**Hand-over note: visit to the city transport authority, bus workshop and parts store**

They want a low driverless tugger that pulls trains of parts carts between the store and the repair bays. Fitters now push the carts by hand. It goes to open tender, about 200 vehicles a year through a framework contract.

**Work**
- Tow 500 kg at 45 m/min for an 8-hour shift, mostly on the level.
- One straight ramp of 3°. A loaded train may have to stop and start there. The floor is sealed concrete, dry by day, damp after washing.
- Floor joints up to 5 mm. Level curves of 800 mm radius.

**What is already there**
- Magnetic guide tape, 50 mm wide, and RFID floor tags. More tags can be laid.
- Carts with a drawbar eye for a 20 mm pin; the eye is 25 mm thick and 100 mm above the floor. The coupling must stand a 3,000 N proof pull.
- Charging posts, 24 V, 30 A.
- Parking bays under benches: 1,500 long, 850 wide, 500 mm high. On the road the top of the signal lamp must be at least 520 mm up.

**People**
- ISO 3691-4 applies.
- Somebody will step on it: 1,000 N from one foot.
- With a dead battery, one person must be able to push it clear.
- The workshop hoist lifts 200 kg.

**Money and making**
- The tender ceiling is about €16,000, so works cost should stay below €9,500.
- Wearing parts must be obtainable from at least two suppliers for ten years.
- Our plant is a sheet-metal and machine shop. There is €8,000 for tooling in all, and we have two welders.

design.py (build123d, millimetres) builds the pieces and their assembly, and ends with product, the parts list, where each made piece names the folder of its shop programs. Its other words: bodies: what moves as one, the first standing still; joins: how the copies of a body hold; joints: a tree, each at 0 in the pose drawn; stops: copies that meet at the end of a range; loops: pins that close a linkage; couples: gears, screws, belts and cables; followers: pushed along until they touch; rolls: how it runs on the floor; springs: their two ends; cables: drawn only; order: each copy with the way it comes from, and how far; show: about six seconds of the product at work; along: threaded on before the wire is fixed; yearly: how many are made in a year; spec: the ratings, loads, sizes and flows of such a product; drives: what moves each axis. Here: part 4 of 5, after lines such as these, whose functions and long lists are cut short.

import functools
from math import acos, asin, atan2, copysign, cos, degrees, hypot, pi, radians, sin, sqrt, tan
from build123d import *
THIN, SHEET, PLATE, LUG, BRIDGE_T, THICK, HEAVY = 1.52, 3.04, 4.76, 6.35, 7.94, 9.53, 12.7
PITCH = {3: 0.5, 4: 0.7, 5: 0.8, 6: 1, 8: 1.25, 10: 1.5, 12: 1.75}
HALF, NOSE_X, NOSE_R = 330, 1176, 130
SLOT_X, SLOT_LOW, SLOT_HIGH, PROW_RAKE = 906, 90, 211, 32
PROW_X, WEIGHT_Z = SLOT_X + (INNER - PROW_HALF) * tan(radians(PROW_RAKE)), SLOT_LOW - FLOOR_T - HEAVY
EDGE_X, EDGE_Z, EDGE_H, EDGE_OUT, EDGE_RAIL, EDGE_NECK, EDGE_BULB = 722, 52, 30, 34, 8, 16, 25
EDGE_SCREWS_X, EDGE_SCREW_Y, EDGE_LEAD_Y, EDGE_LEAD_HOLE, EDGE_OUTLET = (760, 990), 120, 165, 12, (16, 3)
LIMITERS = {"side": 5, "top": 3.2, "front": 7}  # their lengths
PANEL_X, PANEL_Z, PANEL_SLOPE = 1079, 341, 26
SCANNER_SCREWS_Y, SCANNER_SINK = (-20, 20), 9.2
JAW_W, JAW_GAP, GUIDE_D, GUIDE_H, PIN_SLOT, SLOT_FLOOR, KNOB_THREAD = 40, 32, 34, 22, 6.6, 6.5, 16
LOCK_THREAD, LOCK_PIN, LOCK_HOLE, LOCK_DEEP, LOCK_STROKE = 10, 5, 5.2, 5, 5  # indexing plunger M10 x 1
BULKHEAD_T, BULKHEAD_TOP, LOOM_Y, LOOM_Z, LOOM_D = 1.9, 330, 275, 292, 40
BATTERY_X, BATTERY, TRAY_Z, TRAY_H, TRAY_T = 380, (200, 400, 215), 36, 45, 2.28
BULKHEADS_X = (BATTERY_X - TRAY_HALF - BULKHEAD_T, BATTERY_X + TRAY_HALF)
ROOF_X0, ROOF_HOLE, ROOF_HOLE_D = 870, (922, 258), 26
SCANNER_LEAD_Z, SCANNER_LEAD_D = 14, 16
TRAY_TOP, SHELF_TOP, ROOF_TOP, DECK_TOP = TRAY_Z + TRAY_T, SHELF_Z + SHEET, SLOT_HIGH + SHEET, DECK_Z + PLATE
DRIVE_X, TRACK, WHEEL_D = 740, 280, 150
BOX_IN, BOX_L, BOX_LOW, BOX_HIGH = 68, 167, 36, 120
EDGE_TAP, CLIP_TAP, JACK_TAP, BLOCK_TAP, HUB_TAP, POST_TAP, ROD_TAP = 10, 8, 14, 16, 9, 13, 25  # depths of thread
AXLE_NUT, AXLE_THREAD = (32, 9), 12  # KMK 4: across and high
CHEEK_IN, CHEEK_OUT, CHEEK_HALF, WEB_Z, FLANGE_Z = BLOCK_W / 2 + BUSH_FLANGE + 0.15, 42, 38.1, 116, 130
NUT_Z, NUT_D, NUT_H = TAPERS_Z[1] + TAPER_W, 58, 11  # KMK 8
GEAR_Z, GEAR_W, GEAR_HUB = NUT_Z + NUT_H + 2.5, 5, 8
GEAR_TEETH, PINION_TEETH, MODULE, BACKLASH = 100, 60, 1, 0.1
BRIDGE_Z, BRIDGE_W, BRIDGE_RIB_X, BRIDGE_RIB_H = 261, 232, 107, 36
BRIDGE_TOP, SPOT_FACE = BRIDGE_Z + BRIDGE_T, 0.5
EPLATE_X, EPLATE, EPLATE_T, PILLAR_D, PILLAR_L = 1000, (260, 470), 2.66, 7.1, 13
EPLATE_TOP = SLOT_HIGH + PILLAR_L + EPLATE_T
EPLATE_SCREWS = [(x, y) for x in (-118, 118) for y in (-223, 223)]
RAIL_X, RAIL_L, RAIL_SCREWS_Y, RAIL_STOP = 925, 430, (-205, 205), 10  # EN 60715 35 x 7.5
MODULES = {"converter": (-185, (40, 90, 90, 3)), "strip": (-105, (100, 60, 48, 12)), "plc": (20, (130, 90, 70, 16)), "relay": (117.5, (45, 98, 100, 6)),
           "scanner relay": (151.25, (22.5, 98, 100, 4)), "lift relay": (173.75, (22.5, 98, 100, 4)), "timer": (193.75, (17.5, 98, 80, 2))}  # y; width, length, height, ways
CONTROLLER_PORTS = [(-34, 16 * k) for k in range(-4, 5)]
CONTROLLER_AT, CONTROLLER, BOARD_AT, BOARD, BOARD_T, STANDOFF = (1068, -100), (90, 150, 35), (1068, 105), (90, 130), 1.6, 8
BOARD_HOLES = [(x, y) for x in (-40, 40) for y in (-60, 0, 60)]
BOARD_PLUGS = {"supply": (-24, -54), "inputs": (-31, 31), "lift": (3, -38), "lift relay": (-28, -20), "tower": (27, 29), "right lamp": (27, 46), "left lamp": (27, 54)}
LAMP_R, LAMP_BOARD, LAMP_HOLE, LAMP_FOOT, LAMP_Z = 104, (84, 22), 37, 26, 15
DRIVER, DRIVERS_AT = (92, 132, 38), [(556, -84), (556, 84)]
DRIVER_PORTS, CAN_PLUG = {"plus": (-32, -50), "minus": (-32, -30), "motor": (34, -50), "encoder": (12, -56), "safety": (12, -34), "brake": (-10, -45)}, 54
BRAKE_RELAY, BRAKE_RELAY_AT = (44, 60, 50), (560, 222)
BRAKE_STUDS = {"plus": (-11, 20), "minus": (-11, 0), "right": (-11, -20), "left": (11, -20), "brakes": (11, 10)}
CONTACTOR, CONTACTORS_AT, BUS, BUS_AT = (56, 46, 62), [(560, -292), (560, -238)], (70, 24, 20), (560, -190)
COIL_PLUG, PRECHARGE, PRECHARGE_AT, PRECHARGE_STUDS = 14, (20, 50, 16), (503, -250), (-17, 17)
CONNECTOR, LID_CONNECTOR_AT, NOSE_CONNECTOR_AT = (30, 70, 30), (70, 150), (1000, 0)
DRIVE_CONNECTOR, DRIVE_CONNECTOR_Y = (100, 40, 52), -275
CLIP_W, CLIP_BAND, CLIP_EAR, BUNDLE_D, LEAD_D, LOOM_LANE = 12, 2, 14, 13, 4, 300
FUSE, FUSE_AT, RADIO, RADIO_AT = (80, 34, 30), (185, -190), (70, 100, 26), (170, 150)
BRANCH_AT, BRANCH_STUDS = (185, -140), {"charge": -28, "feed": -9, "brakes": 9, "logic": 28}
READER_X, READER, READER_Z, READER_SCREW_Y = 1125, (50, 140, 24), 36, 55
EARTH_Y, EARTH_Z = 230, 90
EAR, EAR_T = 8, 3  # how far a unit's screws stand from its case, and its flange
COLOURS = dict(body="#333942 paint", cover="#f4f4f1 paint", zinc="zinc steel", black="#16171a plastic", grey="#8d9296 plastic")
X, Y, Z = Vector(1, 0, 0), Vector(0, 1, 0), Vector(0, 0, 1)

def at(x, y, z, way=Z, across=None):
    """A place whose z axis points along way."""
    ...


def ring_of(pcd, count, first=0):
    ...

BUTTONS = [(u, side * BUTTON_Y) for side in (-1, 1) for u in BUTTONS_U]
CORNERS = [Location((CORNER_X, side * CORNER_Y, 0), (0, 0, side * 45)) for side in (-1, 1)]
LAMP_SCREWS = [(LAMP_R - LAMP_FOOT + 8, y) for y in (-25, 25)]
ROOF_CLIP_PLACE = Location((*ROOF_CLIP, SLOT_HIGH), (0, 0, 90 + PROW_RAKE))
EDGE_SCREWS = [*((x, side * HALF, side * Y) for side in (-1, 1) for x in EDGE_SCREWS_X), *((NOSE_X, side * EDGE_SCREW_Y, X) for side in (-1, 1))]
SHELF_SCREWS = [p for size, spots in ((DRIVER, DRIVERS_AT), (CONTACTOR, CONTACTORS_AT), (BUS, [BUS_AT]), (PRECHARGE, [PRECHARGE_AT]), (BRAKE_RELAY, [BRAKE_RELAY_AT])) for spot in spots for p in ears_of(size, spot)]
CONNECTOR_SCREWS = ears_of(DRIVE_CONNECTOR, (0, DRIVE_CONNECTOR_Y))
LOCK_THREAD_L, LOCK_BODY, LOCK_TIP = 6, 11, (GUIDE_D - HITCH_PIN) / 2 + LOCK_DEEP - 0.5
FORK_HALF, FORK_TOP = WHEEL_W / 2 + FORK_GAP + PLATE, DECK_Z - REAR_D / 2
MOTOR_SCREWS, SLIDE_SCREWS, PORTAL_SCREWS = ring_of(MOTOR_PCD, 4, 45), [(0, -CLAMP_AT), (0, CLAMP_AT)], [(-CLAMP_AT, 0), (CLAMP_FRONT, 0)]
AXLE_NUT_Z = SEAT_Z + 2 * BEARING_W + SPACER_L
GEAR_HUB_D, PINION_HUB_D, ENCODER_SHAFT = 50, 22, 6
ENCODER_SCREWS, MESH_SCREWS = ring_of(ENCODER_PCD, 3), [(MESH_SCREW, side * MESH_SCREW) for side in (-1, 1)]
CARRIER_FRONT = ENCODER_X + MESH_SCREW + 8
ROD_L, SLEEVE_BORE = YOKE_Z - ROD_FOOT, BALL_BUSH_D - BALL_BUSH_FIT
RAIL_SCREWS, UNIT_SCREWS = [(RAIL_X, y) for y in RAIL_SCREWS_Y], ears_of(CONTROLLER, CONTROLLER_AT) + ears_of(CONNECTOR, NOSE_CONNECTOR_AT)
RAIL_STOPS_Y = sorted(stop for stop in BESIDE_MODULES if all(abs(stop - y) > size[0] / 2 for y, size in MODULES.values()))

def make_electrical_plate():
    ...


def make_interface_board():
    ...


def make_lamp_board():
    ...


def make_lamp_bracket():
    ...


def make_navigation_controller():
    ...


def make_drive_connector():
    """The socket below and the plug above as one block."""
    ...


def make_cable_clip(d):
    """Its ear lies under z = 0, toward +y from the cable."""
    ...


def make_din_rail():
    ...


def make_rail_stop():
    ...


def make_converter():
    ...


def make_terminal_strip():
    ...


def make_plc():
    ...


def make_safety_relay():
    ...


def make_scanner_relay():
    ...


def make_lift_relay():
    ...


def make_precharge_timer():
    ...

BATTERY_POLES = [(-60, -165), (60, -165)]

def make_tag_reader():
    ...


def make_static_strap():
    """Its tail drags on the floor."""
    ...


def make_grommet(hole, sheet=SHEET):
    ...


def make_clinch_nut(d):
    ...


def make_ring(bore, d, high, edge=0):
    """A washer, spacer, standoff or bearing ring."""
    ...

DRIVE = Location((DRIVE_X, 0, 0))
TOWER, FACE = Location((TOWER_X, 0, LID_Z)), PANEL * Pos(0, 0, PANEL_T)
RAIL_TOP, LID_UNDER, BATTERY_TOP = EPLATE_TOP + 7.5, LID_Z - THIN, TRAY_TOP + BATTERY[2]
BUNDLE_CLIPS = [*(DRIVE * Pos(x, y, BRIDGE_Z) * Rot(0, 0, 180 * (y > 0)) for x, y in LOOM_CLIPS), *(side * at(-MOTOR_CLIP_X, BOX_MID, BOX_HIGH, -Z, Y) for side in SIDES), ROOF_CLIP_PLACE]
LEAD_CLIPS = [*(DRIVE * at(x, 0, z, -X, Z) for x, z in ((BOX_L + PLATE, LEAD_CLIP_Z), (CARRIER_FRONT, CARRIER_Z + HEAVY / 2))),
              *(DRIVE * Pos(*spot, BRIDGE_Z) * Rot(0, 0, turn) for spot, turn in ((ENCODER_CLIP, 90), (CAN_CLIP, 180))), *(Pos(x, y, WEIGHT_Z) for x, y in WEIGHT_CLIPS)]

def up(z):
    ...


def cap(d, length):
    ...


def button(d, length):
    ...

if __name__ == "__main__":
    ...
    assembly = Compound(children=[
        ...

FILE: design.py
        Pos(DRIVE_X, DRIVE_CONNECTOR_Y, BRIDGE_TOP) * make_drive_connector(),  # Drive connector-1
        *[DRIVE * at(x, y, BRIDGE_TOP + EAR_T) * button(4, 8) for x, y in CONNECTOR_SCREWS],  # Connector screw, locking patch
        *[at(x, y, SHELF_TOP + EAR_T) * button(4, 10) for x, y in SHELF_SCREWS],  # Shelf screw, locking patch
        *[at(x, side * LOOM_Y, LOOM_Z, X) * make_grommet(LOOM_D, BULKHEAD_T) for x in BULKHEADS_X for side in (1, -1)],  # Bulkhead grommet
        at(PROW_X, 0, SLOT_LOW + SCANNER_LEAD_Z, -X) * make_grommet(SCANNER_LEAD_D),  # Scanner grommet-1
        Pos(*ROOF_HOLE, SLOT_HIGH) * make_grommet(ROOF_HOLE_D),  # Roof grommet-1
        at(NOSE_X, EDGE_LEAD_Y, EDGE_Z, -X) * make_grommet(EDGE_LEAD_HOLE),  # Edge grommet-1
        *[clip * make_cable_clip(BUNDLE_D) for clip in BUNDLE_CLIPS],  # Bundle clip
        *[clip * make_cable_clip(LEAD_D) for clip in LEAD_CLIPS],  # Lead clip
        *[clip * at(0, CLIP_EAR, -CLIP_BAND, -Z) * button(5, 8) for clip in BUNDLE_CLIPS + LEAD_CLIPS],  # Clip screw, thread lock
        *[Pos(BULKHEADS_X[0], y, EARTH_Z) * make_static_strap() for y in (-EARTH_Y, EARTH_Y)],  # Static strap
        *[at(BULKHEADS_X[0] - 2, y, EARTH_Z, -X) * button(5, 8) for y in (-EARTH_Y, EARTH_Y)],  # Static strap screw, thread lock
        # controls
        Pos(EPLATE_X, 0, EPLATE_TOP - EPLATE_T) * make_electrical_plate(),  # Electrical plate-1
        *[at(x, y, EPLATE_TOP - EPLATE_T, -Z) * make_clinch_nut(4) for x, y in RAIL_SCREWS + UNIT_SCREWS],  # Plate nut
        *[at(EPLATE_X + x, y, EPLATE_TOP) * button(5, 10) for x, y in EPLATE_SCREWS],  # Electrical plate screw, thread lock
        Pos(RAIL_X, 0, EPLATE_TOP) * make_din_rail(),  # DIN rail-1
        *[at(x, y, EPLATE_TOP + 1) * button(4, 8) for x, y in RAIL_SCREWS],  # Rail screw, thread lock
        *[Pos(RAIL_X, y, RAIL_TOP) * make_rail_stop() for y in RAIL_STOPS_Y],  # Rail stop
        Pos(RAIL_X, MODULES["converter"][0], RAIL_TOP) * make_converter(),  # Converter-1
        Pos(RAIL_X, MODULES["strip"][0], RAIL_TOP) * make_terminal_strip(),  # Fused terminal strip-1
        Pos(RAIL_X, MODULES["plc"][0], RAIL_TOP) * make_plc(),  # PLC-1
        Pos(RAIL_X, MODULES["relay"][0], RAIL_TOP) * make_safety_relay(),  # Safety relay-1
        Pos(RAIL_X, MODULES["scanner relay"][0], RAIL_TOP) * make_scanner_relay(),  # Scanner relay-1
        Pos(RAIL_X, MODULES["lift relay"][0], RAIL_TOP) * make_lift_relay(),  # Lift relay-1
        Pos(RAIL_X, MODULES["timer"][0], RAIL_TOP) * make_precharge_timer(),  # Precharge timer-1
        Pos(*CONTROLLER_AT, EPLATE_TOP) * make_navigation_controller(),  # Navigation controller-1
        *[at(x, y, EPLATE_TOP + EAR_T) * button(4, 8) for x, y in UNIT_SCREWS],  # Unit screw, locking patch
        *[Pos(BOARD_AT[0] + x, BOARD_AT[1] + y, EPLATE_TOP - EPLATE_T) * make_ring(3, 4.2, STANDOFF) for x, y in BOARD_HOLES],  # Board standoff
        Pos(*BOARD_AT, EPLATE_TOP - EPLATE_T + STANDOFF) * make_interface_board(),  # Interface board-1
        *[at(BOARD_AT[0] + x, BOARD_AT[1] + y, EPLATE_TOP - EPLATE_T + STANDOFF + BOARD_T) * button(3, 8) for x, y in BOARD_HOLES],  # Board screw, locking patch
        *[corner * up(ROOF_TOP) * make_lamp_bracket() for corner in CORNERS],  # Lamp bracket
        *[corner * at(x, y, ROOF_TOP + THIN) * button(3, 5) for corner in CORNERS for x, y in LAMP_SCREWS],  # Lamp bracket screw, thread lock
        *[corner * at(LAMP_R - THIN, y, ROOF_TOP + LAMP_Z, X) * make_ring(3, 4.2, STANDOFF) for corner in CORNERS for y in (-LAMP_HOLE, LAMP_HOLE)],  # Lamp standoff
        *[corner * at(LAMP_R - THIN + STANDOFF, 0, ROOF_TOP + LAMP_Z, X) * make_lamp_board() for corner in CORNERS],  # Lamp board
        *[corner * at(LAMP_R - THIN + STANDOFF + BOARD_T, y, ROOF_TOP + LAMP_Z, X) * button(3, 8) for corner in CORNERS for y in (-LAMP_HOLE, LAMP_HOLE)],  # Lamp board screw, locking patch
        Pos(READER_X, 0, READER_Z) * make_tag_reader(),  # RFID reader-1
        *[at(READER_X, y, READER_Z, -Z) * cap(4, 30) for y in (-READER_SCREW_Y, READER_SCREW_Y)],  # Reader screw, locking patch
    ])


def some(name, *numbers):
    """Copies by name: some("Pin", 3) is Pin-1 to Pin-3, some("Pin", 4, 6) is Pin-4 to Pin-6."""
    first, last = numbers if len(numbers) == 2 else (1, *(numbers or (1,)))
    return [f"{name}-{k}" for k in range(first, last + 1)]


def share(name, each, k):
    """The copies that belong to the k-th of several like units."""
    return some(name, each * (k - 1) + 1, each * k)


def made(material, finish, *names, **more):
    return {name: {"folder": name.lower().replace(" ", "_"), "material": material, "finish": finish, **more} for name in names}


def standard(kind, *names, **more):
    return {name: {"bought": kind, **more} for name in names}


def unit(name, kind, finish, grams, material="ABS", **more):
    return {name: {"bought": kind, "finish": finish, "grams": grams, "material": material, **more}}


def thread(male, d, start, end, pitch=None):
    return {"male": male, "d": d, "pitch": pitch or PITCH[d], "from": list(start), "to": list(end)}


def panel_thread(d):
    return [thread(True, d, (0, 0, 0), (0, 0, -16), 1)]


def put(copies, way=None, travel=60, **more):
    step = {"put": [copies] if isinstance(copies, str) else copies, **more}
    return step if way is None else {**step, "from": list(Vector(way)), "travel": travel}


def hinge(name, on, moves, point, axis, **more):
    return {"name": name, "type": "hinge", "on": on, "moves": moves, "at": list(point), "axis": list(axis), **more}


def slide(name, on, moves, point, axis, **more):
    return {**hinge(name, on, moves, point, axis, **more), "type": "slide"}


STEEL, BODY, WHITE, ZINC, BLACK, GREY = "mild steel S235", *COLOURS.values()
HANDS = {1: "left", 2: "right"}
OUTWARD = {1: Y, 2: -Y}
NORMAL = Vector(sin(radians(PANEL_SLOPE)), 0, cos(radians(PANEL_SLOPE)))
GEARMOTOR = "brushless servo gearmotor 24 V 400 W, 21.6 N m at 150 rpm, with planetary gearbox (500 N radial at mid shaft), spring brake and encoder"
ACTUATOR = "linear actuator 24 V 2000 N, stroke 50, self-locking lead screw, potentiometer, two limit switches and a 6 mm hexagon socket for a hand crank"
TOWER_LAMP = "three-colour LED signal tower 24 V 3 W, 50 mm, folding foot with detent"
CASTER = "swivel caster 75 x 30, polyurethane, 100 kg"
SCANNER = "laser obstacle scanner 24 V 4 W, 270 degrees, 3 m, outputs for a stop field and two warning fields"
SAFETY_EDGE = "safety edge with contact strip 8k2, on its rail, bent to size"
REAR_WHEEL = "polyurethane wheel 125 x 50 on an iron centre, bored for 6204"
SCREEN = "touchscreen 7 inch 24 V 6 W"
ENCODER = "absolute encoder 24 V, 34 mm, shaft 6"
TAPER = "taper roller bearing 32008, 40 x 68 x 19"
PLUNGER = "spring indexing plunger M10 x 1, bolt 5, stroke 5, with pull knob and locking patch"
DRIVE_TYRE = "press-on tyre DIN 7845 150/50-100, cast polyurethane bonded on a steel band"
CHARGE_SOCKET = "charge socket 24 V 30 A, keyed, with shrouded contacts, a pilot contact and a cap"
TRACK_ROLLER = "track roller bearing NATR10, 10 x 30 x 15"

PIECES = {
    **made(STEEL, BODY, "Right side wall", "Left side wall", "Splice plate", "Tail wall", "Hitch doubler", "Rear deck", "Bulkhead", "Battery tray", "Power shelf", "Bridge", "Bridge rib", "Crank lug", "Anchor lug",
           "Slot floor", "Slot back wall", "Slot roof", "Caster pad", "Caster gusset", "Reader bracket", "Scanner bracket", "Nose weight", "Push handle", "Hitch rib"),
    **made(STEEL, "#1b1c1f paint", "Hitch plate", "Clevis plate", "Pin guide"),
    **made("steel DC01", WHITE, "Lid", "Lid end plate", "Lid rib", "Seam rib", "Lid channel", "Seam strip"),
    **made("ABS", WHITE, "Nose cover"),
    **made("ABS", "#f4f4f1 plastic", "Cover block"),
    **made("aluminium 5052-H32", "#3a414d paint", "Control plate"),
    **made("aluminium 5052-H32", "#121416 paint", "Rating plate"),
    **made("acrylic", "#cfdde0 plastic", "Corner lens"),
    **made(STEEL, ZINC, "Battery strap", "Wheel bracket", "Drive side plate", "Motor slide", "Drive end plate", "Drive bottom plate", "Axle block", "Swivel fork", "Carrier", "Lift yoke", "Crank plate", "Encoder plate", "Stop post", "Stop arm", "Bearing spacer", "Side spacer"),
    **made("steel DC01", ZINC, "Chain guard", "Lamp bracket"),
    **made("galvanised steel DX51D", ZINC, "Electrical plate"),
    **made("stainless steel 304", "stainless steel", "Debris plate"),
    **made("steel C45", "blackened steel", "Stub axle", "Swivel shaft", "Bearing housing", "Wheel sprocket", "Motor sprocket"),
    **made("alloy steel 42CrMo4", "blackened steel", "Rocker pin", "Crank pin", "Clevis pin", "Rear axle", "Hitch pin"),
    **made("aluminium 6061-T6", "aluminium", "Drive wheel hub", "Swivel gear", "Guide sleeve", "Outboard bracket"),
    **made("acetal (POM)", "white plastic", "Bore liner"),
    **made("phosphor bronze", "bronze", "Rocker bush", "Crank bush"),
    **made("foam", "black rubber", "Battery pad"),
    **made("foam", "black rubber", "Bay pad", folder="battery_pad"),
    **made("rubber NBR", "black rubber", "Swivel buffer"),
    **made("rubber EPDM", "black rubber", "Lens frame"),
    **made("spring steel", "blackened steel", "Suspension spring"),
    **made("FR4", "green plastic", "Interface board", "Lamp board"),
    **standard("ISO7380 M3x8", "Encoder screw, thread lock", "Board screw, locking patch", "Lamp board screw, locking patch"),
    **standard("ISO7380 M3x5", "Lamp bracket screw, thread lock"),
    **standard("ISO7380 M4x8", "Speaker screw, locking patch", "Deck screw, locking patch", "Rail screw, thread lock", "Unit screw, locking patch", "Connector screw, locking patch"),
    **standard("ISO7380 M4x10", "Shelf screw, locking patch"),
    **standard("ISO7380 M4x14", "Tower screw", finish="blackened steel"),
    **standard("ISO7380 M5x10", "Edge screw, thread lock", "Guard screw, thread lock", "Electrical plate screw, thread lock"),
    **standard("ISO7380 M5x8", "Static strap screw, thread lock", "Clip screw, thread lock"),
    **standard("ISO7380 M5x12", "Scanner bracket screw, thread lock"),
    **standard("ISO7380 M5x10", "Lid screw, thread lock", finish="stainless steel"),
    **standard("ISO7380 M5x12", "Cover screw, locking patch", finish="stainless steel"),
    **standard("ISO7380 M5x16", "Hem screw, locking patch", finish="stainless steel"),
    **standard("ISO7380 M5x16", "Bottom plate screw, thread lock"),
    **standard("ISO7380 M6x10", "Strap screw, thread lock"),
    **standard("ISO10642 M4x12", "Scanner screw, thread lock"),
    **standard("ISO4762 M4x10", "Screen screw, locking patch", "Encoder plate screw, thread lock"),
    **standard("ISO4762 M4x12", "Sprocket screw, thread lock"),
    **standard("ISO4762 M4x20", "Tension screw, locking patch"),
    **standard("ISO4762 M4x30", "Tape sensor screw, thread lock", "Reader screw, locking patch"),
    **standard("ISO4762 M5x12", "End plate screw, thread lock", "Sleeve screw, thread lock"),
    **standard("ISO4762 M5x20", "Motor screw, thread lock", "Slide clamp screw, locking patch"),
    **standard("ISO4762 M5x50", "Outboard screw, locking patch"),
    **standard("ISO4762 M6x12", "Caster screw, thread lock"),
    **standard("ISO4762 M6x30", "Axle screw, thread lock"),
    **standard("ISO4762 M6x16", "Bracket screw, thread lock"),
    **standard("ISO4762 M8x25", "Swivel fork screw, thread lock", "Housing screw, thread lock", "Stop arm screw, thread lock"),
    **standard("ISO4762 M10x35", "Post screw, thread lock"),
    **standard("ISO4762 M10x30", "Rod screw, thread lock"),
    **standard("ISO4762 M12x25", "Hitch bolt, thread lock"),
    **standard("ISO4026 M4x6", "Gear set screw, thread lock"),
    **standard("ISO4026 M4x8", "Pinion set screw, locking patch"),
    **standard("ISO4026 M5x8", "Sprocket set screw, thread lock"),
    **standard("ISO4762 M6x10", "Keeper screw, thread lock"),
    **standard("ISO10511 M4", "Tower nut", "Panel nut"),
    **standard("CLINCH M4", "Shelf nut", "Reader nut", "Plate nut"),
    **standard("CLINCH M5", "Wall nut", "Bulkhead nut", "Strip nut"),
    **standard("CLINCH M6", "Tray nut", "Bracket nut"),
    **standard("STANDOFF M5x13", "Plate standoff"),
    **standard("ISO7089 M4", "Panel washer"),
    **standard("ISO7089 M5", "Motor washer"),
    **standard("STUD M4x12", "Panel stud", finish="#3a414d paint"),
    **standard("STANDOFF M3x8", "Board standoff", "Lamp standoff"),
    **standard("RIVET 3x3.8", "Rivet", finish="aluminium"),
    **standard("DIN6799 9", "Crank pin clip"),
    **standard("DIN6799 7", "Clevis pin clip"),
    **standard("BEARING 6204", "Wheel bearing inner ring", "Wheel bearing outer ring", "Rear bearing inner ring", "Rear bearing outer ring"),
    **standard("BEARING 6805", "Outboard bearing inner ring", "Outboard bearing outer ring"),
    **standard("DIN6799 12", "Rocker circlip"),
    **unit("Axle locknut", "shaft nut with locking insert KMK 4, M20 x 1, 32 x 9", "blackened steel", 30, "steel", threads=[thread(False, 20, (0, 0, 0), (0, 0, AXLE_NUT[1]), 1)]),
    **unit("Swivel locknut", "shaft nut with locking insert KMK 8, M40 x 1.5, 58 x 11", "blackened steel", 100, "steel", threads=[thread(False, 40, (0, 0, 0), (0, 0, NUT_H), 1.5)]),
    **{k: v for d in (12, 16, 22, 30) for k, v in unit(f"Ring nut M{d}", f"panel ring nut M{d} x 1", "nickel", d // 3, "brass", threads=[thread(False, d, (0, 0, 0), (0, 0, 4), 1)]).items()},
    **unit("Indexing plunger", PLUNGER, "stainless steel", 9, "steel", threads=[thread(True, LOCK_THREAD, (0, 0, 0), (0, 0, -LOCK_THREAD_L), 1)]),
    **unit("Plunger bolt", PLUNGER, BLACK, 8, "steel"),
    **{k: v for place, length in LIMITERS.items() for k, v in unit(f"{place.title()} limiter", f"headed compression limiter 5.3 x 8 x {length}", "stainless steel", 2, "steel").items()},
    **unit("Lid pad", "self-adhesive rubber ring 8 x 14 x 2", "black rubber", 0.3, "rubber EPDM"),
    **unit("Guide rod", f"hardened and ground linear shaft 25 h6 x {ROD_L:g}, tapped M10 at both ends", "steel", 480, "steel", threads=[thread(False, 10, (0, 0, z), (0, 0, z + way * ROD_TAP)) for z, way in ((0, 1), (ROD_L, -1))]),
    **unit("Linear ball bushing", "linear ball bushing KH2540-PP, 25 x 35 x 40, greased and sealed", "steel", 66, "steel"),
    **unit("Drive tyre", DRIVE_TYRE, "#b4531c plastic", 460, "polyurethane"),
    **unit("Tyre band", DRIVE_TYRE, "blackened steel", 640, "steel"),
    **unit("Encoder pinion", "spur gear module 1, 60 teeth, bore 6, tapped M4", "white plastic", 24, "acetal (POM)",
           threads=[thread(False, 4, (0, PINION_HUB_D / 2, GEAR_W + GEAR_HUB / 2), (0, ENCODER_SHAFT / 2, GEAR_W + GEAR_HUB / 2))]),
    **unit("Swivel bearing cone", TAPER, "steel", 180, "steel"),
    **unit("Swivel bearing cup", TAPER, "steel", 90, "steel"),
    **unit("Lip seal", "rotary shaft lip seal 48 x 68 x 8", "black rubber", 20, "rubber NBR"),
    **unit("Lift roller inner ring", TRACK_ROLLER, "steel", 18, "steel"),
    **unit("Lift roller", TRACK_ROLLER, "steel", 47, "steel"),
    **unit("Chain", "roller chain 06B-1, 44 links", "blackened steel", 170, "steel"),
    **unit("Drive gearmotor", GEARMOTOR, "#26282b paint", 3300, "aluminium", threads=[thread(False, 5, (x, y, 0), (x, y, -14)) for x, y in MOTOR_SCREWS]),
    **unit("Drive gearmotor shaft", GEARMOTOR, "steel", 85, "steel"),
    **unit("Lift actuator", ACTUATOR, "aluminium", 950, "aluminium"),
    **unit("Lift actuator rod", ACTUATOR, "stainless steel", 150, "steel"),
    **unit("Swivel encoder", ENCODER, BLACK, 80, "aluminium", threads=[thread(False, 3, (x, y, 0), (x, y, -7)) for x, y in ENCODER_SCREWS]),
    **unit("Swivel encoder shaft", ENCODER, "steel", 8, "steel"),
    **unit("Rear wheel", REAR_WHEEL, "#44474b paint", 1150, "cast iron"),
    **unit("Rear tyre", REAR_WHEEL, "#b4531c plastic", 220, "polyurethane"),
    **unit("Caster plate", CASTER, ZINC, 200, "steel"),
    **unit("Caster fork", CASTER, ZINC, 230, "steel"),
    **unit("Caster wheel", CASTER, "#b4531c plastic", 140, "polyurethane"),
    **unit("Hitch knob", "mushroom knob 40 with a self-locking M10 insert", BLACK, 45, "bakelite", threads=[thread(False, 10, (0, 0, 0), (0, 0, 18))]),
    **unit("Edge rail", SAFETY_EDGE, "#1b1c1f paint", 550, "aluminium", threads=[thread(False, 5, (x, y, 0), Vector(x, y, 0) + way * EDGE_RAIL) for x, y, way in EDGE_SCREWS]),
    **unit("Safety edge", SAFETY_EDGE, "black rubber", 700, "rubber EPDM"),
    **unit("Scanner base", SCANNER, "#1d4f9c paint", 90, "aluminium", threads=[thread(False, 4, (0, y, 0), (0, y, 10)) for y in SCANNER_SCREWS_Y]),
    **unit("Scanner window hood", SCANNER, BLACK, 90, "PC"),
    **unit("Tape sensor", "magnetic tape sensor 24 V, 16 Hall points at 10 mm", BLACK, 250, "aluminium"),
    **unit("RFID reader", "RFID floor tag reader 24 V", "#1d6fd0 plastic", 200),
    **unit("Tower foot", TOWER_LAMP, BLACK, 70),
    **unit("Tower pivot", TOWER_LAMP, "#d8262c plastic", 5),
    **unit("Tower body", TOWER_LAMP, BLACK, 70),
    **unit("Tower lens", TOWER_LAMP, "#dfe2ea plastic", 50, "PC"),
    **unit("Tower cap", TOWER_LAMP, BLACK, 15),
    **unit("Rear stop switch", "emergency stop button 22 mm, two NC contacts", BLACK, 35, threads=panel_thread(22)),
    **unit("Rear emergency stop button", "emergency stop button 22 mm, two NC contacts", "#c4161c plastic", 8),
    **unit("Front stop switch", "emergency stop button 16 mm, two NC contacts", "stainless steel", 25, "steel", threads=panel_thread(16)),
    **unit("Front emergency stop button", "emergency stop button 16 mm, two NC contacts", "#c4161c plastic", 6),
    **unit("Push button", "metal push button 16 mm 24 V", "stainless steel", 20, "steel", threads=panel_thread(16)),
    **unit("Key switch", "key switch 16 mm 24 V, two channels", "stainless steel", 25, "steel", threads=panel_thread(16)),
    **unit("Brake release button", "key button 16 mm 24 V 3 A, spring return, one NO and one NC contact", "stainless steel", 25, "steel", threads=panel_thread(16)),
    **unit("Selector switch", "selector switch 16 mm 24 V, manual and automatic", BLACK, 20, threads=panel_thread(16)),
    **unit("Service socket", "panel socket 16 mm for the hand pendant and its two-channel enabling button", "nickel", 20, "brass", threads=panel_thread(16)),
    **unit("Antenna", "low Wi-Fi puck antenna, M12 stud", GREY, 15, threads=panel_thread(12)),
    **unit("Touchscreen", SCREEN, "#c9ccd2 plastic", 480, threads=[thread(False, 4, (0, y, -28), (0, y, -18)) for y in (-70, 70)]),
    **unit("Touchscreen glass", SCREEN, "#23262a plastic", 70, "PC"),
    **unit("Screen clamp", "panel clamp for the touchscreen", ZINC, 40, "steel"),
    **unit("Battery", "LiFePO4 battery 24 V 75 Ah with protection board and thermistor", "#22252a paint", 22000, "steel"),
    **unit("Main fuse", "bolt-down fuse 60 A in its covered holder", BLACK, 90),
    **unit("Branch fuse block", "covered fuse block with fuses of 30 A, 3 A and 15 A", BLACK, 100),
    **unit("Precharge resistor", "resistor 22 ohm 25 W in an aluminium case", "aluminium", 30, "aluminium"),
    **unit("Isolator switch", "battery isolator switch 48 V 100 A", "#c4161c plastic", 150, threads=panel_thread(30)),
    **unit("Charge socket", CHARGE_SOCKET, BLACK, 70, threads=panel_thread(30)),
    **unit("Charge socket cap", CHARGE_SOCKET, "black rubber", 12, "rubber EPDM"),
    **unit("Contactor", "DC contactor 100 A, coil 24 V with suppressor and mirror contact", BLACK, 350),
    **unit("Negative bus bar", "covered bus bar 100 A, four studs", BLACK, 110),
    **unit("Motor driver", "servo driver 24 V 25 A, 60 A peak, CAN, stop input with a timed ramp, two-channel safe torque off, brake output and logic with their own supply", "#2b2d31 paint", 520, "aluminium"),
    **unit("Converter", "isolated DC-DC converter 24 V to 24 V 120 W, DIN rail", GREY, 480),
    **unit("Fused terminal strip", "fused terminal strip 24 V, 12 ways, DIN rail", GREY, 180),
    **unit("PLC", "PLC 24 V, 16 inputs and 16 outputs, DIN rail", "#d9d9d4 plastic", 380),
    **unit("Safety relay", "configurable two-channel safety relay 24 V for stop buttons, an 8k2 edge and the charge pilot, manual reset, two-channel key and muting inputs, instant and 0.8 s delayed contacts, DIN rail", "#e6c319 plastic", 280),
    **unit("Scanner relay", "two-channel safety relay 24 V, automatic restart, two-channel muting input, instant and 2 s delayed contacts, DIN rail", "#e6c319 plastic", 170),
    **unit("Lift relay", "safety contact block 24 V, two force-guided relays in series, 6 A, with feedback contact, DIN rail", "#e6c319 plastic", 150),
    **unit("Precharge timer", "on-delay timer relay 24 V 8 A, set to 0.5 s, DIN rail", GREY, 70),
    **unit("Brake relay", "relay 24 V, four changeover contacts 5 A with suppressors, in a covered base", BLACK, 110),
    **unit("Navigation controller", "tape navigation controller 24 V, CAN and RS485", "#2b2d31 paint", 450, "aluminium"),
    **unit("Radio", "Wi-Fi client 24 V", "#2b2d31 paint", 220, "aluminium"),
    **unit("Speaker", "voice alarm speaker 24 V 10 W", BLACK, 180),
    **unit("DIN rail", "DIN rail EN 60715 35 x 7.5", ZINC, 140, "steel"),
    **unit("Rail stop", "end stop for DIN rail", GREY, 12, "PA6"),
    **unit("Cover connector", "keyed plug and socket, 40 ways 24 V, in a surface housing", GREY, 120, "aluminium"),
    **unit("Drive connector", "keyed plug and socket, 6 ways 40 A and 32 ways 24 V, in a surface housing", GREY, 260, "aluminium"),
    **unit("Bundle clip", "rubber-lined P-clip 13", ZINC, 8, "steel"),
    **unit("Lead clip", "rubber-lined P-clip 4", ZINC, 4, "steel"),
    **unit("Static strap", "braided anti-static drag strap 20 x 130", "tin", 15, "copper"),
    **unit("Bulkhead grommet", "grommet for a 40 mm hole", "black rubber", 5, "rubber EPDM"),
    **unit("Scanner grommet", "grommet for a 16 mm hole", "black rubber", 1, "rubber EPDM"),
    **unit("Edge grommet", "grommet for a 12 mm hole", "black rubber", 1, "rubber EPDM"),
    **unit("Roof grommet", "grommet for a 26 mm hole", "black rubber", 3, "rubber EPDM"),
    **unit("Hand crank plug", "blind grommet for a 20 mm hole", "black rubber", 2, "rubber EPDM"),
}
PIECES["Hitch pin"]["threads"] = [thread(True, 10, (0, 0, 3.15), (0, 0, KNOB_THREAD))]
PIECES["Stub axle"]["threads"] = [thread(True, 20, (0, 0, AXLE_NUT_Z), (0, 0, AXLE_NUT_Z + AXLE_THREAD), 1)]
PIECES["Rear axle"]["threads"] = [thread(True, 20, (0, 0, 2 * FORK_HALF - 0.5), (0, 0, 2 * FORK_HALF + AXLE_THREAD), 1)]
PIECES["Swivel shaft"]["threads"] = [thread(True, 40, (0, 0, NUT_Z - FLANGE_Z), (0, 0, GEAR_Z - FLANGE_Z), 1.5)]

BODIES = {
    "frame": ["Right side wall-1"],
    "carrier": ["Carrier-1", "Bearing housing-1", "Lip seal-1", "Lift yoke-1", "Encoder plate-1", "Swivel encoder-1", *some("Swivel bearing cup", 2), *some("Housing screw, thread lock", 4), *some("Guide rod", 4), *some("Rod screw, thread lock", 8),
                *some("Stop post", 2), *some("Post screw, thread lock", 2), *some("Encoder screw, thread lock", 3), *some("Encoder plate screw, thread lock", 2), "Lead clip-2", "Clip screw, thread lock-9"],
    "swivel": ["Swivel shaft-1", "Swivel fork-1", "Swivel locknut-1", "Swivel gear-1", "Gear set screw, thread lock-1", "Stop arm-1", "Rocker pin-1", *some("Swivel buffer", 2), *some("Stop arm screw, thread lock", 2),
               *some("Rocker circlip", 2), *some("Swivel fork screw, thread lock", 4), *some("Swivel bearing cone", 2), *some("Bore liner", 2)],
    "encoder pinion": ["Encoder pinion-1", "Swivel encoder shaft-1", "Pinion set screw, locking patch-1"],
    "drive box": ["Axle block-1", "Drive bottom plate-1", "Tape sensor-1", "Debris plate-1", *some("End plate screw, thread lock", 8), *some("Bottom plate screw, thread lock", 8), *some("Axle screw, thread lock", 8), *some("Motor washer", 8), *some("Motor screw, thread lock", 8),
                  *some("Wheel bearing inner ring", 4), *some("Guard screw, thread lock", 4), *some("Slide clamp screw, locking patch", 4), *some("Outboard screw, locking patch", 4),
                  *some("Bundle clip", 5, 6), *some("Clip screw, thread lock", 5, 6), "Lead clip-1", "Clip screw, thread lock-8",
                  *(copy for name in ("Rocker bush", "Drive side plate", "Drive end plate", "Stub axle", "Bearing spacer", "Axle locknut", "Drive gearmotor", "Chain", "Chain guard", "Tape sensor screw, thread lock",
                                      "Motor slide", "Tension screw, locking patch", "Outboard bracket", "Outboard bearing outer ring") for copy in some(name, 2))],
    **{f"{hand} wheel": [f"Drive wheel hub-{k}", f"Drive tyre-{k}", f"Tyre band-{k}", f"Wheel sprocket-{k}", *share("Sprocket screw, thread lock", 6, k), *share("Wheel bearing outer ring", 2, k)] for k, hand in HANDS.items()},
    **{f"{hand} motor shaft": [f"Drive gearmotor shaft-{k}", f"Motor sprocket-{k}", f"Sprocket set screw, thread lock-{k}", f"Outboard bearing inner ring-{k}"] for k, hand in HANDS.items()},
    **{f"{hand} rear wheel": [f"Rear wheel-{k}", f"Rear tyre-{k}", *share("Rear bearing outer ring", 2, k)] for k, hand in HANDS.items()},
    **{f"{hand} caster": [f"Caster fork-{k}"] for k, hand in HANDS.items()},
    **{f"{hand} caster wheel": [f"Caster wheel-{k}"] for k, hand in HANDS.items()},
    "actuator": ["Lift actuator-1"],
    "actuator rod": ["Lift actuator rod-1"],
    "crank": ["Crank bush-1", "Lift roller inner ring-1", *some("Crank plate", 2), *some("Clevis pin", 2), *some("Clevis pin clip", 2)],
    "roller": ["Lift roller-1"],
    "hitch pin": ["Hitch pin-1", "Hitch knob-1"],
    "plunger bolt": ["Plunger bolt-1"],
    "tower": ["Tower body-1", "Tower lens-1", "Tower cap-1"],
}

WALLS = ["Right side wall-1", "Left side wall-1"]
# MIG fillets, stitched on the skins; the lid's ribs, channel and seam strip are spot welded
WELDS = [
    *((wall, piece) for wall in WALLS for piece in ("Splice plate-1", "Tail wall-1", "Rear deck-1", "Bulkhead-1", "Bulkhead-2", "Battery tray-1", "Power shelf-1", "Bridge-1", "Bridge rib-1", "Bridge rib-2", "Slot floor-1", "Slot back wall-1", "Slot roof-1")),
    tuple(WALLS), ("Tail wall-1", "Push handle-1"), ("Tail wall-1", "Hitch doubler-1"), ("Tail wall-1", "Rear deck-1"), ("Hitch doubler-1", "Rear deck-1"), ("Rear deck-1", "Bulkhead-1"), ("Bulkhead-2", "Power shelf-1"),
    *((wall, "Battery tray-1") for wall in some("Bulkhead", 2)), *((piece, "Hitch rib-1") for piece in ("Hitch doubler-1", "Rear deck-1", "Bulkhead-1")),
    *(("Bridge-1", piece) for name in ("Bridge rib", "Crank lug", "Anchor lug") for piece in some(name, 2)),
    ("Slot floor-1", "Slot back wall-1"), ("Slot back wall-1", "Slot roof-1"), ("Slot floor-1", "Reader bracket-1"), ("Slot floor-1", "Nose weight-1"),
    *(pair for k in HANDS for pair in ((WALLS[2 - k], f"Caster pad-{k}"), ("Slot back wall-1", f"Caster pad-{k}"), (WALLS[2 - k], f"Caster gusset-{k}"), (f"Caster pad-{k}", f"Caster gusset-{k}"))),
    *(("Lid-1", piece) for piece in ("Lid end plate-1", "Lid channel-1", "Seam rib-1", *some("Lid rib", 3))), ("Seam rib-1", "Seam strip-1"),
    *(("Hitch plate-1", jaw) for jaw in some("Clevis plate", 2)), ("Clevis plate-2", "Pin guide-1"),
]
CLINCHED = {
    **{wall: share("Wall nut", 3, k + 1) for k, wall in enumerate(WALLS)}, **{f"Wheel bracket-{k}": share("Bracket nut", 2, k) for k in (1, 2, 3, 4)},
    **{f"Lamp bracket-{k}": share("Lamp standoff", 2, k) for k in HANDS}, "Bulkhead-1": some("Bulkhead nut", 2), "Battery tray-1": some("Tray nut", 2),
    "Power shelf-1": some("Shelf nut", len(SHELF_SCREWS)), "Reader bracket-1": some("Reader nut", 2), "Slot roof-1": some("Plate standoff", 4),
    "Seam strip-1": some("Strip nut"), "Control plate-1": some("Panel stud", 4), "Electrical plate-1": some("Plate nut", 6) + some("Board standoff", 6),
}
PRESSED = [
    *((bush, "Axle block-1") for bush in some("Rocker bush", 2)), *(("Crank bush-1", plate) for plate in some("Crank plate", 2)),
    *((piece, "Bearing housing-1") for piece in ("Lip seal-1", *some("Swivel bearing cup", 2))),
    *((ring, f"Drive wheel hub-{k}") for k in HANDS for ring in share("Wheel bearing outer ring", 2, k)),
    *((ring, f"Rear wheel-{k}") for k in HANDS for ring in share("Rear bearing outer ring", 2, k)),
    *((f"Outboard bearing inner ring-{k}", f"Motor sprocket-{k}") for k in HANDS),
    *((f"Tyre band-{k}", f"Drive wheel hub-{k}") for k in HANDS), *((liner, "Swivel shaft-1") for liner in some("Bore liner", 2)),
    *((bushing, f"Guide sleeve-{k}") for k in (1, 2, 3, 4) for bushing in share("Linear ball bushing", 2, k)),
    *((insert, sheet) for sheet, inserts in CLINCHED.items() for insert in inserts),
]
GLUED = [
    *((pad, f"Bulkhead-{k}") for k in (1, 2) for pad in share("Bay pad", 2, k)),
    *((piece, WALLS[k - 1]) for k in HANDS for piece in (f"Corner lens-{k}", f"Lens frame-{k}", *share("Lid pad", 3, k))),
    *((piece, base) for name, base in (("Cover block", "Nose cover-1"), ("Battery pad", "Battery strap-1"), ("Swivel buffer", "Stop arm-1")) for piece in some(name, 2)),
]
RAIL_UNITS = ["Precharge timer-1", "Lift relay-1", "Scanner relay-1", "Safety relay-1", "PLC-1", "Fused terminal strip-1", "Converter-1", *some("Rail stop", len(RAIL_STOPS_Y))]


def clinched(sheet, way):
    """A sheet gets its nuts, studs or standoffs on the press, from that side."""
    return {"group": sheet, "steps": [put(sheet), put(CLINCHED[sheet], way, 20)]}


def wheel_steps(k):
    out = OUTWARD[k]
    return [
        put(f"Drive wheel hub-{k}"), put([f"Drive tyre-{k}", f"Tyre band-{k}"], out),  # then the hub goes back to the lathe, where both seats are bored to size
        put([f"Wheel bearing inner ring-{2 * k - 1}", f"Wheel bearing outer ring-{2 * k - 1}"], -out), put(f"Bearing spacer-{k}", out),
        put([f"Wheel bearing inner ring-{2 * k}", f"Wheel bearing outer ring-{2 * k}"], out), put(f"Wheel sprocket-{k}", -out), put(share("Sprocket screw, thread lock", 6, k), -out),
    ]


def rear_steps(k):
    out = OUTWARD[k]
    return [
        {"group": f"rear wheel {k}", "steps": [
            put([f"Rear wheel-{k}", f"Rear tyre-{k}"]), put([f"Rear bearing inner ring-{2 * k - 1}", f"Rear bearing outer ring-{2 * k - 1}"], out), put(f"Bearing spacer-{k + 2}", -out),
            put([f"Rear bearing inner ring-{2 * k}", f"Rear bearing outer ring-{2 * k}"], -out)]},
        *(clinched(bracket, -Z) for bracket in share("Wheel bracket", 2, k)),
        {"group": f"rear fork {k}", "steps": [
            put(f"Rear axle-{k}"), *(put(copy, -out, 90) for copy in (f"@Wheel bracket-{2 * k - 1}", f"Side spacer-{2 * k - 1}", f"@rear wheel {k}", f"Side spacer-{2 * k}", f"@Wheel bracket-{2 * k}", f"Axle locknut-{k + 2}"))]},
        put(f"@rear fork {k}", -Z, 150), put(share("Bracket screw, thread lock", 4, k), Z, 30),
        put([f"Caster plate-{k}", f"Caster fork-{k}", f"Caster wheel-{k}"], -Z, 110), put(share("Caster screw, thread lock", 4, k), -Z, 30),
    ]


def drive_side_steps(k):
    out = OUTWARD[k]
    return [
        put(f"Motor slide-{k}", Z, 100), put(share("Motor washer", 2, k), out, 30), put(share("Slide clamp screw, locking patch", 2, k), out, 40),
        put([f"Drive gearmotor-{k}", f"Drive gearmotor shaft-{k}"], -out, 210), put(share("Motor screw, thread lock", 4, k), out, 40),
        {"group": f"sprocket {k}", "steps": [put(f"Motor sprocket-{k}"), put([f"Outboard bearing inner ring-{k}", f"Outboard bearing outer ring-{k}"], out, 20)]},
        put(f"@sprocket {k}", out, 40), put(f"Sprocket set screw, thread lock-{k}", Z, 20),
        put(f"Outboard bracket-{k}", out, 50), put(share("Motor washer", 2, k + 2), out, 20), put(share("Outboard screw, locking patch", 2, k), out, 60),
        {"group": f"drive wheel {k}", "steps": wheel_steps(k)}, put(f"@drive wheel {k}", out, 90), put(f"Axle locknut-{k}", out, 30),
        put(f"Chain-{k}", in_place="wound"),  # closed with its connecting link, the clip toward the side plate
        put(f"Tension screw, locking patch-{k}", out.Y * X, 30),  # it draws the chain taut; then the clamp screws get their torque
        put(f"Chain guard-{k}", Z, 100), put(share("Guard screw, thread lock", 2, k), Z, 20),
    ]


ORDER = [
    # the chassis is welded in a jig
    clinched("Right side wall-1", Y), clinched("Left side wall-1", -Y),
    *(clinched(sheet, -Z) for sheet in ("Battery tray-1", "Power shelf-1", "Slot roof-1")), clinched("Reader bracket-1", Z),
    put("Bulkhead-1"), put(CLINCHED["Bulkhead-1"], X, 20), put("Rear deck-1", -X), put("Hitch rib-1", -Z),
    {"group": "tail", "steps": [put("Tail wall-1"), put("Hitch doubler-1", X), put("Push handle-1", -X)]}, put("@tail", -X),
    put("@Right side wall-1", -Y, 340), put("@Battery tray-1", X, 230), put("Bulkhead-2", X), put("@Power shelf-1", X),
    {"group": "bridge", "steps": [put("Bridge-1"), put(some("Crank lug", 2), Z), put(some("Anchor lug", 2), Z), put(some("Bridge rib", 2), Z)]}, put("@bridge", Y, 40),
    {"group": "slot", "steps": [put("Slot floor-1"), put("Nose weight-1", -Z), put("@Reader bracket-1", -Z), put("Slot back wall-1", Z), put("@Slot roof-1", Z)]}, put("@slot", Y, 340),
    put("@Left side wall-1", Y, 340), put("Splice plate-1", -X, 20), put(some("Caster pad", 2), -X, 60), put(some("Caster gusset", 2), -X, 60),
    put("Rating plate-1", -Y, 20), put(some("Rivet", 4), -Y, 20),
    put("Corner lens-1", (-1, 1, 0), 40), put("Corner lens-2", (-1, -1, 0), 40),
    put("Lens frame-1", (1, -1, 0), 20), put("Lens frame-2", (1, 1, 0), 20), put(some("Lid pad", 3), -Y, 10), put(some("Lid pad", 4, 6), Y, 10), put("Hand crank plug-1", Y, 10),
    put("Edge grommet-1", -X, 20), put(["Edge rail-1", "Safety edge-1"], X, 500), put(some("Edge screw, thread lock", 1, 2), Y, 20), put(some("Edge screw, thread lock", 3, 4), -Y, 20), put(some("Edge screw, thread lock", 5, 6), -X, 20),
    put(some("Static strap", 2), -X, 20), put(some("Static strap screw, thread lock", 2), -X, 60),
    put([*some("Bundle clip", 4), "Bundle clip-7", *some("Lead clip", 3, 8)], -Z, 260), put([*some("Clip screw, thread lock", 4), "Clip screw, thread lock-7", *some("Clip screw, thread lock", 10, 15)], -Z, 260),
    *rear_steps(1), *rear_steps(2),
    {"group": "hitch", "steps": [
        put("Hitch plate-1"), put(some("Clevis plate", 2), -X), put("Pin guide-1", Z),
        put("Hitch pin-1", Z, 90), put("Keeper screw, thread lock-1", -Y, 20), put(["Indexing plunger-1", "Plunger bolt-1"], Y, 20), put("Hitch knob-1", Z, 30)]},
    put("@hitch", -X), put(some("Hitch bolt, thread lock", 4), -X, 40),
    # drive unit
    {"group": "spindle", "steps": [
        put("Swivel shaft-1"), put("Bore liner-1", -Z, 20), put("Swivel fork-1", -Z), put(some("Swivel fork screw, thread lock", 4), -Z, 90),
        put("Stop arm-1", -X, 20), put(some("Stop arm screw, thread lock", 2), -X, 40), put("Swivel buffer-1", Y, 10), put("Swivel buffer-2", -Y, 10)]},
    {"group": "axle block", "steps": [put("Axle block-1"), put("Rocker bush-1", X, 30), put("Rocker bush-2", -X, 30)]},
    {"group": "encoder", "steps": [put(["Swivel encoder-1", "Swivel encoder shaft-1"]), put("Encoder plate-1", Z, 30), put(some("Encoder screw, thread lock", 3), Z, 20)]},

    {"group": "carrier", "steps": [
        put("Bearing housing-1"), put(["Swivel bearing cup-1", "Swivel bearing cone-1"], -Z, 40), put("Lip seal-1", -Z, 20), put(["Swivel bearing cup-2", "Swivel bearing cone-2"], Z, 30),
        put("Carrier-1", Z, 30), put(some("Housing screw, thread lock", 4), Z, 30), put(some("Stop post", 2), -Z, 20), put(some("Post screw, thread lock", 2), Z, 40),
        put("@encoder", Z, 50), put("Lead clip-2", X, 20), put("Clip screw, thread lock-9", X, 20), put(some("Guide rod", 4), Z, 20), put(some("Rod screw, thread lock", 4), -Z, 40)]},
    {"group": "drive unit", "steps": [
        put("@spindle"), put("@axle block", -Z, 80), put("Rocker pin-1", X, 110), put(some("Rocker circlip", 2), -Z, 60),
        *(step for k, out in OUTWARD.items() for step in (put(f"Drive side plate-{k}", out), put(f"Stub axle-{k}", out, 40), put(share("Axle screw, thread lock", 4, k), out, 40))),
        *(step for k, out in ((1, X), (2, -X)) for step in (put(f"Drive end plate-{k}", out, 20), put(share("End plate screw, thread lock", 4, k), out, 20))),
        put("Drive bottom plate-1", -Z, 20), put(some("Bottom plate screw, thread lock", 8), -Z, 20),
        *drive_side_steps(1), *drive_side_steps(2),
        put("Tape sensor-1", X, 20), put("Debris plate-1", X, 40), put(some("Tape sensor screw, thread lock", 2), X, 40),
        put(some("Bundle clip", 5, 6), Z, 30), put(some("Clip screw, thread lock", 5, 6), Z, 20), put("Lead clip-1", X, 20), put("Clip screw, thread lock-8", X, 20),
        put("@carrier", Z, 100), put("Swivel locknut-1", Z, 30), put("Swivel gear-1", Z, 30), put("Gear set screw, thread lock-1", Y, 12), put("Bore liner-2", Z, 20),
        put("Encoder pinion-1", Z, 30), put("Pinion set screw, locking patch-1", (sin(pi / PINION_TEETH), -cos(pi / PINION_TEETH), 0), 12),
        put(some("Encoder plate screw, thread lock", 2), Z, 20), put(some("Suspension spring", 4), Z, 140)]},
    # lift and suspension; the sleeves find their places on the rods, and are screwed down last, from above
    {"group": "crank", "steps": [
        put("Crank bush-1"), put("Crank plate-1", -X, 20), put("Crank plate-2", X, 20), put(["Lift roller inner ring-1", "Lift roller-1"], -Y, 40), put("Clevis pin-1", -X, 40), put("Clevis pin clip-1", Z, 20)]},
    put("@crank", Z, 80), put("Crank pin-1", -X, 52), put("Crank pin clip-1", Z, 30),
    put(["Lift actuator-1", "Lift actuator rod-1"], Z, 80), put(some("Clevis pin", 2, 3), -X, 40), put(some("Clevis pin clip", 2, 3), Z, 30),
    *({"group": f"sleeve {k}", "steps": [put(f"Guide sleeve-{k}"), put(f"Linear ball bushing-{2 * k - 1}", -Z, 45), put(f"Linear ball bushing-{2 * k}", Z, 45)]} for k in (1, 2, 3, 4)),
    put("@drive unit", -Z, 320), *(put(f"@sleeve {k}", Z, 115) for k in (1, 2, 3, 4)), put(some("Sleeve screw, thread lock", 12), Z, 20), put("Lift yoke-1", Z, 80), put(some("Rod screw, thread lock", 5, 8), Z, 40),
    # electrics
    put(some("Bulkhead grommet", 4), X, 20), put("Roof grommet-1", Z, 20), put("Scanner grommet-1", -X, 20),
    put(["Negative bus bar-1", "Precharge resistor-1", "Brake relay-1", *some("Motor driver", 2), *some("Contactor", 2)], Z, 150), put(some("Shelf screw, locking patch", len(SHELF_SCREWS)), Z, 150),
    put("Drive connector-1", Z, 80), put(some("Connector screw, locking patch", 2), Z, 20),
    put(["Main fuse-1", "Branch fuse block-1", "Radio-1", "Cover connector-1"], Z, 220), put(some("Deck screw, locking patch", 8), Z, 20),
    put(["Isolator switch-1", "Brake release button-1"], -X, 70), put(["Charge socket-1", "Charge socket cap-1"], -X, 70), put([*some("Ring nut M30", 2), "Ring nut M16-7"], X, 60),
    put("Speaker-1", X, 20), put(some("Speaker screw, locking patch", 4), X, 20),
    *(step for k, way in ((1, (1, -1, 0)), (2, (1, 1, 0))) for step in (
        {"group": f"lamp {k}", "steps": [put(f"Lamp bracket-{k}"), put(share("Lamp standoff", 2, k), -Vector(way), 20), put(f"Lamp board-{k}", way, 20), put(share("Lamp board screw, locking patch", 2, k), way, 20)]},
        put(f"@lamp {k}", Z, 80), put(share("Lamp bracket screw, thread lock", 2, k), Z, 20))),
    {"group": "electrical plate", "steps": [
        put("Electrical plate-1"), put(CLINCHED["Electrical plate-1"], -Z, 20), put("DIN rail-1", Z, 20), put(some("Rail screw, thread lock", 2), Z, 20), *(put(module, Z, 30) for module in RAIL_UNITS),
        put(["Navigation controller-1", "Cover connector-2", "Interface board-1"], Z), put(some("Unit screw, locking patch", 4), Z, 20), put(some("Board screw, locking patch", 6), Z, 20)]},
    put("@electrical plate", Z, 150), put(some("Electrical plate screw, thread lock", 4), Z, 25),
    put("RFID reader-1", -Z, 40), put(some("Reader screw, locking patch", 2), -Z, 40),
    {"group": "scanner", "steps": [put(["Scanner base-1", "Scanner window hood-1"]), put("Scanner bracket-1", -Z, 20), put(some("Scanner screw, thread lock", 2), -Z, 20)]},
    put("@scanner", X, 90), put(some("Scanner bracket screw, thread lock", 2), Z, 15),
    put(some("Bay pad", 2), X, 20), put(some("Bay pad", 3, 4), -X, 20),
    put("Battery-1", Z, 320), {"group": "strap", "steps": [put("Battery strap-1"), put(some("Battery pad", 2), -Z, 230)]}, put("@strap", Z, 320), put(some("Strap screw, thread lock", 2), Z, 20),
    # covers
    clinched("Seam strip-1", -Z),
    {"group": "lid", "steps": [
        put("Lid-1"), put("Lid end plate-1", -X, 20), put(["Seam rib-1", *some("Lid rib", 3)], -Z), put("Lid channel-1", -Z), put("@Seam strip-1", -Z),
        put(["Tower foot-1", "Tower pivot-1", "Tower body-1", "Tower lens-1", "Tower cap-1"], Z, 20), put(some("Tower screw", 4), Z, 20), put(some("Tower nut", 4), -Z, 20),
        put(["Rear stop switch-1", "Rear emergency stop button-1"], Z), put("Ring nut M22-1", -Z), put("Antenna-1", Z, 30), put("Ring nut M12-1", -Z, 30)]},
    put("@lid", Z, 80), put(some("Lid screw, thread lock", 1, 2), Y, 20), put(some("Lid screw, thread lock", 3, 4), -Y, 20),
    clinched("Control plate-1", NORMAL),
    {"group": "nose cover", "steps": [
        put("Nose cover-1"), put(some("Cover block", 2), -X, 40), put("@Control plate-1", NORMAL, 20), put(some("Panel washer", 4), -NORMAL, 15), put(some("Panel nut", 4), -NORMAL, 15),
        put(["Touchscreen-1", "Touchscreen glass-1"], NORMAL, 50), put(some("Screen clamp", 2), -NORMAL, 30), put(some("Screen screw, locking patch", 2), -NORMAL, 15),
        put([*some("Push button", 2), "Key switch-1", "Selector switch-1", "Service socket-1"], NORMAL, 50), put(["Front stop switch-1", "Front emergency stop button-1"], NORMAL, 50), put(some("Ring nut M16", 6), -NORMAL, 35)]},
    put("@nose cover", Z, 150),
    *(put(copy, way, 20) for way, *copies in ((Y, "Side limiter-1", "Cover screw, locking patch-1"), (-Y, "Side limiter-2", "Cover screw, locking patch-2"), (Z, "Top limiter-1", "Cover screw, locking patch-3"),
                                              (X, "Front limiter-1", "Hem screw, locking patch-1")) for copy in copies),
]


def lead(d, finish, *way):
    """A cable along straight runs with round bends. A point's fourth item names its body, if that isn't the frame."""
    spots, bodies = [Vector(*tuple(p)[:3]) for p in way], [(tuple(p) + ("frame",))[3] for p in way]
    runs = [b - a for a, b in zip(spots, spots[1:])]
    wants = [0, *(4 * d * tan(radians(a.get_angle(b)) / 2) for a, b in zip(runs, runs[1:])), 0]
    fits = [min(1, (run.length - 0.5) / (wants[k] + wants[k + 1])) for k, run in enumerate(runs)]
    point = lambda k, spot, run: [bodies[k], [round(v, 1) for v in spot], [round(v, 3) for v in run.normalized()]]
    through = [point(0, spots[0], runs[0])]
    for k in range(1, len(runs)):
        back = wants[k] * min(fits[k - 1], fits[k])
        through += [point(k, spots[k] - runs[k - 1].normalized() * back, runs[k - 1]), point(k, spots[k] + runs[k].normalized() * back, runs[k])]
    return {"d": d, "finish": finish, "through": [*through, point(-1, spots[-1], runs[-1])]}


def into(spot, height):
    """The end of a cable that comes down on a terminal from that height."""
    x, y, z = spot
    return [(x, y, height), (x, y, z)]


def out_of(spot, height):
    return into(spot, height)[::-1]


def terminal(module, row, k):
    """Way k of a rail module, in its rear (-1) or front (1) row."""
    y, (wide, long, high, ways) = MODULES[module]
    return RAIL_X + row * (long / 2 - 8), y + (k - (ways - 1) / 2) * wide / ways, RAIL_TOP + high - 14


def port(k):
    return CONTROLLER_AT[0] + CONTROLLER_PORTS[k][0], CONTROLLER_AT[1] + CONTROLLER_PORTS[k][1], EPLATE_TOP + CONTROLLER[2] + 8


def plug(name):
    return BOARD_AT[0] + BOARD_PLUGS[name][0], BOARD_AT[1] + BOARD_PLUGS[name][1], EPLATE_TOP - EPLATE_T + STANDOFF + BOARD_T


def lane(k, side):
    """Place k in the bundle that the clips hold under the bridge, beside the left (1) or right (-1) wall."""
    across, above = ring_of(BUNDLE_D - LEAD_D - 0.5, 6)[k]
    return [(x, side * LOOM_LANE + across, CLIP_Z_BUNDLE + above) for x in (BRIDGE_X0, RISER_X + 9 - above)]


def loom(k):
    """Place k in the signal loom: from behind the rear bulkhead along the left wall to the nose."""
    across, above = ring_of(14, 6)[k]
    return [*((x, LOOM_Y + across, LOOM_Z + above) for x in (BULKHEADS_X[0] - 40, BULKHEADS_X[1] + 35)), *lane(k, 1)]


def rise(way, height):
    return [*way, (*way[-1][:2], height)]


def on_drive(k, body, *points):
    """Points that count from the swivel axis, for the left (1) or right (2) half."""
    s = OUTWARD[k].Y
    return [(DRIVE_X + s * x, s * y, z, body) for x, y, z in points]


def swivel_lead(d, finish, way, x, y):
    """From the drive box up the swivel's bore at (x, y), and on in a free arch to the drive connector: 0.55 m take the twist."""
    (*_, low, _), x, lift = way[-1], DRIVE_X + x, 1.1 * y
    return lead(d, finish, *way, (x, y, low, "swivel"), (x, y, 246 + 0.65 * y, "carrier"), (x, -175, 322 + lift), (x, -222, PLUG_Z + lift), (x, CONNECTOR_FACE, PLUG_Z + lift))


def from_socket(x, reach):
    """A lead leaves the drive connector's socket."""
    return [(DRIVE_X + x, CONNECTOR_FACE + dy, SOCKET_Z) for dy in (0, reach)]


def driver(k, name):
    """A terminal on top of the right (0) or left (1) driver."""
    return *(a + b for a, b in zip(DRIVERS_AT[k], DRIVER_PORTS[name])), SHELF_TOP + DRIVER[2] + 8


def brake_relay(name):
    return *(a + b for a, b in zip(BRAKE_RELAY_AT, BRAKE_STUDS[name])), SHELF_TOP + BRAKE_RELAY[2] + 8


def branch(name):
    return BRANCH_AT[0] + BRANCH_STUDS[name], BRANCH_AT[1], FUSE_Z


def through_bays(y, z):
    """Through the grommets of both bulkheads."""
    return [(BULKHEADS_X[0] - 45, y, z), (BULKHEADS_X[1] + 15, y, z)]


def pin(connector, x, y):
    """A way on top of the lid's (0) or the nose cover's (1) connector."""
    (cx, cy), z = ((LID_CONNECTOR_AT, DECK_TOP), (NOSE_CONNECTOR_AT, EPLATE_TOP))[connector]
    return cx + x, cy + y, z + CONNECTOR[2]


def from_lid(start, y):
    """With a loop that lets the lid come up by 250."""
    end = pin(0, -7, y)
    return lead(4, SIGNAL, *out_of(start, 195), (end[0] + 20, 70 + y, 195), (end[0], 90 + y, 280 - y), *into(end, 280 - y))


def from_panel(k, deep):
    """With a loop that lets the nose cover come up by 200."""
    end, side, row = (FACE * Location(BUTTONS[k])).position - NORMAL * deep, copysign(1, BUTTONS[k][1]), k % 3
    bend, (x, y, z) = end - NORMAL * 14, pin(1, 8 * row - 8, side * CONNECTOR[1] / 2)
    return lead(3, SIGNAL, end, bend, (x, side * (160 + 8 * row), bend.Z), (x, side * 195, z - 5), (x, side * 170, z - 17), (x, y, z - 17))


def from_slot(k, *way):
    """Through the clip under the slot's roof, and up through its grommet."""
    (across, above), along = ring_of(8, 3, -90)[k], (ROOF_CLIP_PLACE * Pos(1, 0)).position - ROOF_CLIP_PLACE.position
    clipped = (ROOF_CLIP_PLACE * Pos(0, across, above - CLIP_BAND - BUNDLE_D / 2)).position
    x, y, _ = Vector(*ROOF_HOLE) + Z.cross(along) * across - along * above
    return [*way, clipped - along * 28, clipped + along * 18, (x, y, 182 + above), (x, y, 352 - 6 * k)]


def from_lamp(k, *way):
    spot = (CORNERS[k] * Pos(LAMP_R - THIN + STANDOFF + BOARD_T + 2, 0, ROOF_TOP + LAMP_Z + 5)).position
    return lead(3, SIGNAL, *out_of(spot, 262), *way)


PLUS, MINUS, SIGNAL, MOTOR = "red rubber", "black rubber", "grey rubber", "orange rubber"
POLE_Z, STUD_Z, BUS_Z, FUSE_Z = BATTERY_TOP + 10, SHELF_TOP + CONTACTOR[2] + 8, SHELF_TOP + BUS[2] + 8, DECK_TOP + FUSE[2] + 8
POLES = [(BATTERY_X + x, y, POLE_Z) for x, y in BATTERY_POLES]
FUSE_IN, FUSE_OUT = [(FUSE_AT[0] + x, FUSE_AT[1], FUSE_Z) for x in (28, -28)]
K1_IN, K1_OUT, K2_OUT, K2_IN = [(x + dx, y, STUD_Z) for x, y in CONTACTORS_AT for dx in (-16, 16)]
BUS_STUDS = [(BUS_AT[0] + x, BUS_AT[1], BUS_Z) for x in (-24, -8, 8, 24)]
RESISTOR_STUDS = [(PRECHARGE_AT[0], PRECHARGE_AT[1] + y, SHELF_TOP + PRECHARGE[2] + 8) for y in PRECHARGE_STUDS]
CAN_X, CAN_Z, RISER_X = DRIVERS_AT[0][0] + DRIVER[0] / 2 + 6, SHELF_TOP + 20, ROOF_X0 - 9
CONNECTOR_FACE, SOCKET_Z, PLUG_Z = DRIVE_CONNECTOR_Y + DRIVE_CONNECTOR[1] / 2, BRIDGE_TOP + 12, BRIDGE_TOP + 38
CLIPPED_Z, TAPE_LEAD_X = BOX_HIGH + CLIP_BAND + BUNDLE_D / 2, BOX_L + PLATE + CLIP_BAND + LEAD_D / 2
BRIDGE_X0, CLIP_Z_BUNDLE = DRIVE_X - BRIDGE_W / 2, BRIDGE_Z - CLIP_BAND - BUNDLE_D / 2
CLIP_OFF = CLIP_BAND + LEAD_D / 2  # of a clipped lead from the face that carries it
UNDER_BRIDGE, UNDER_WEIGHT, CARRIER_LEAD_X = BRIDGE_Z - CLIP_OFF, WEIGHT_Z - CLIP_OFF, DRIVE_X + CARRIER_FRONT + CLIP_OFF
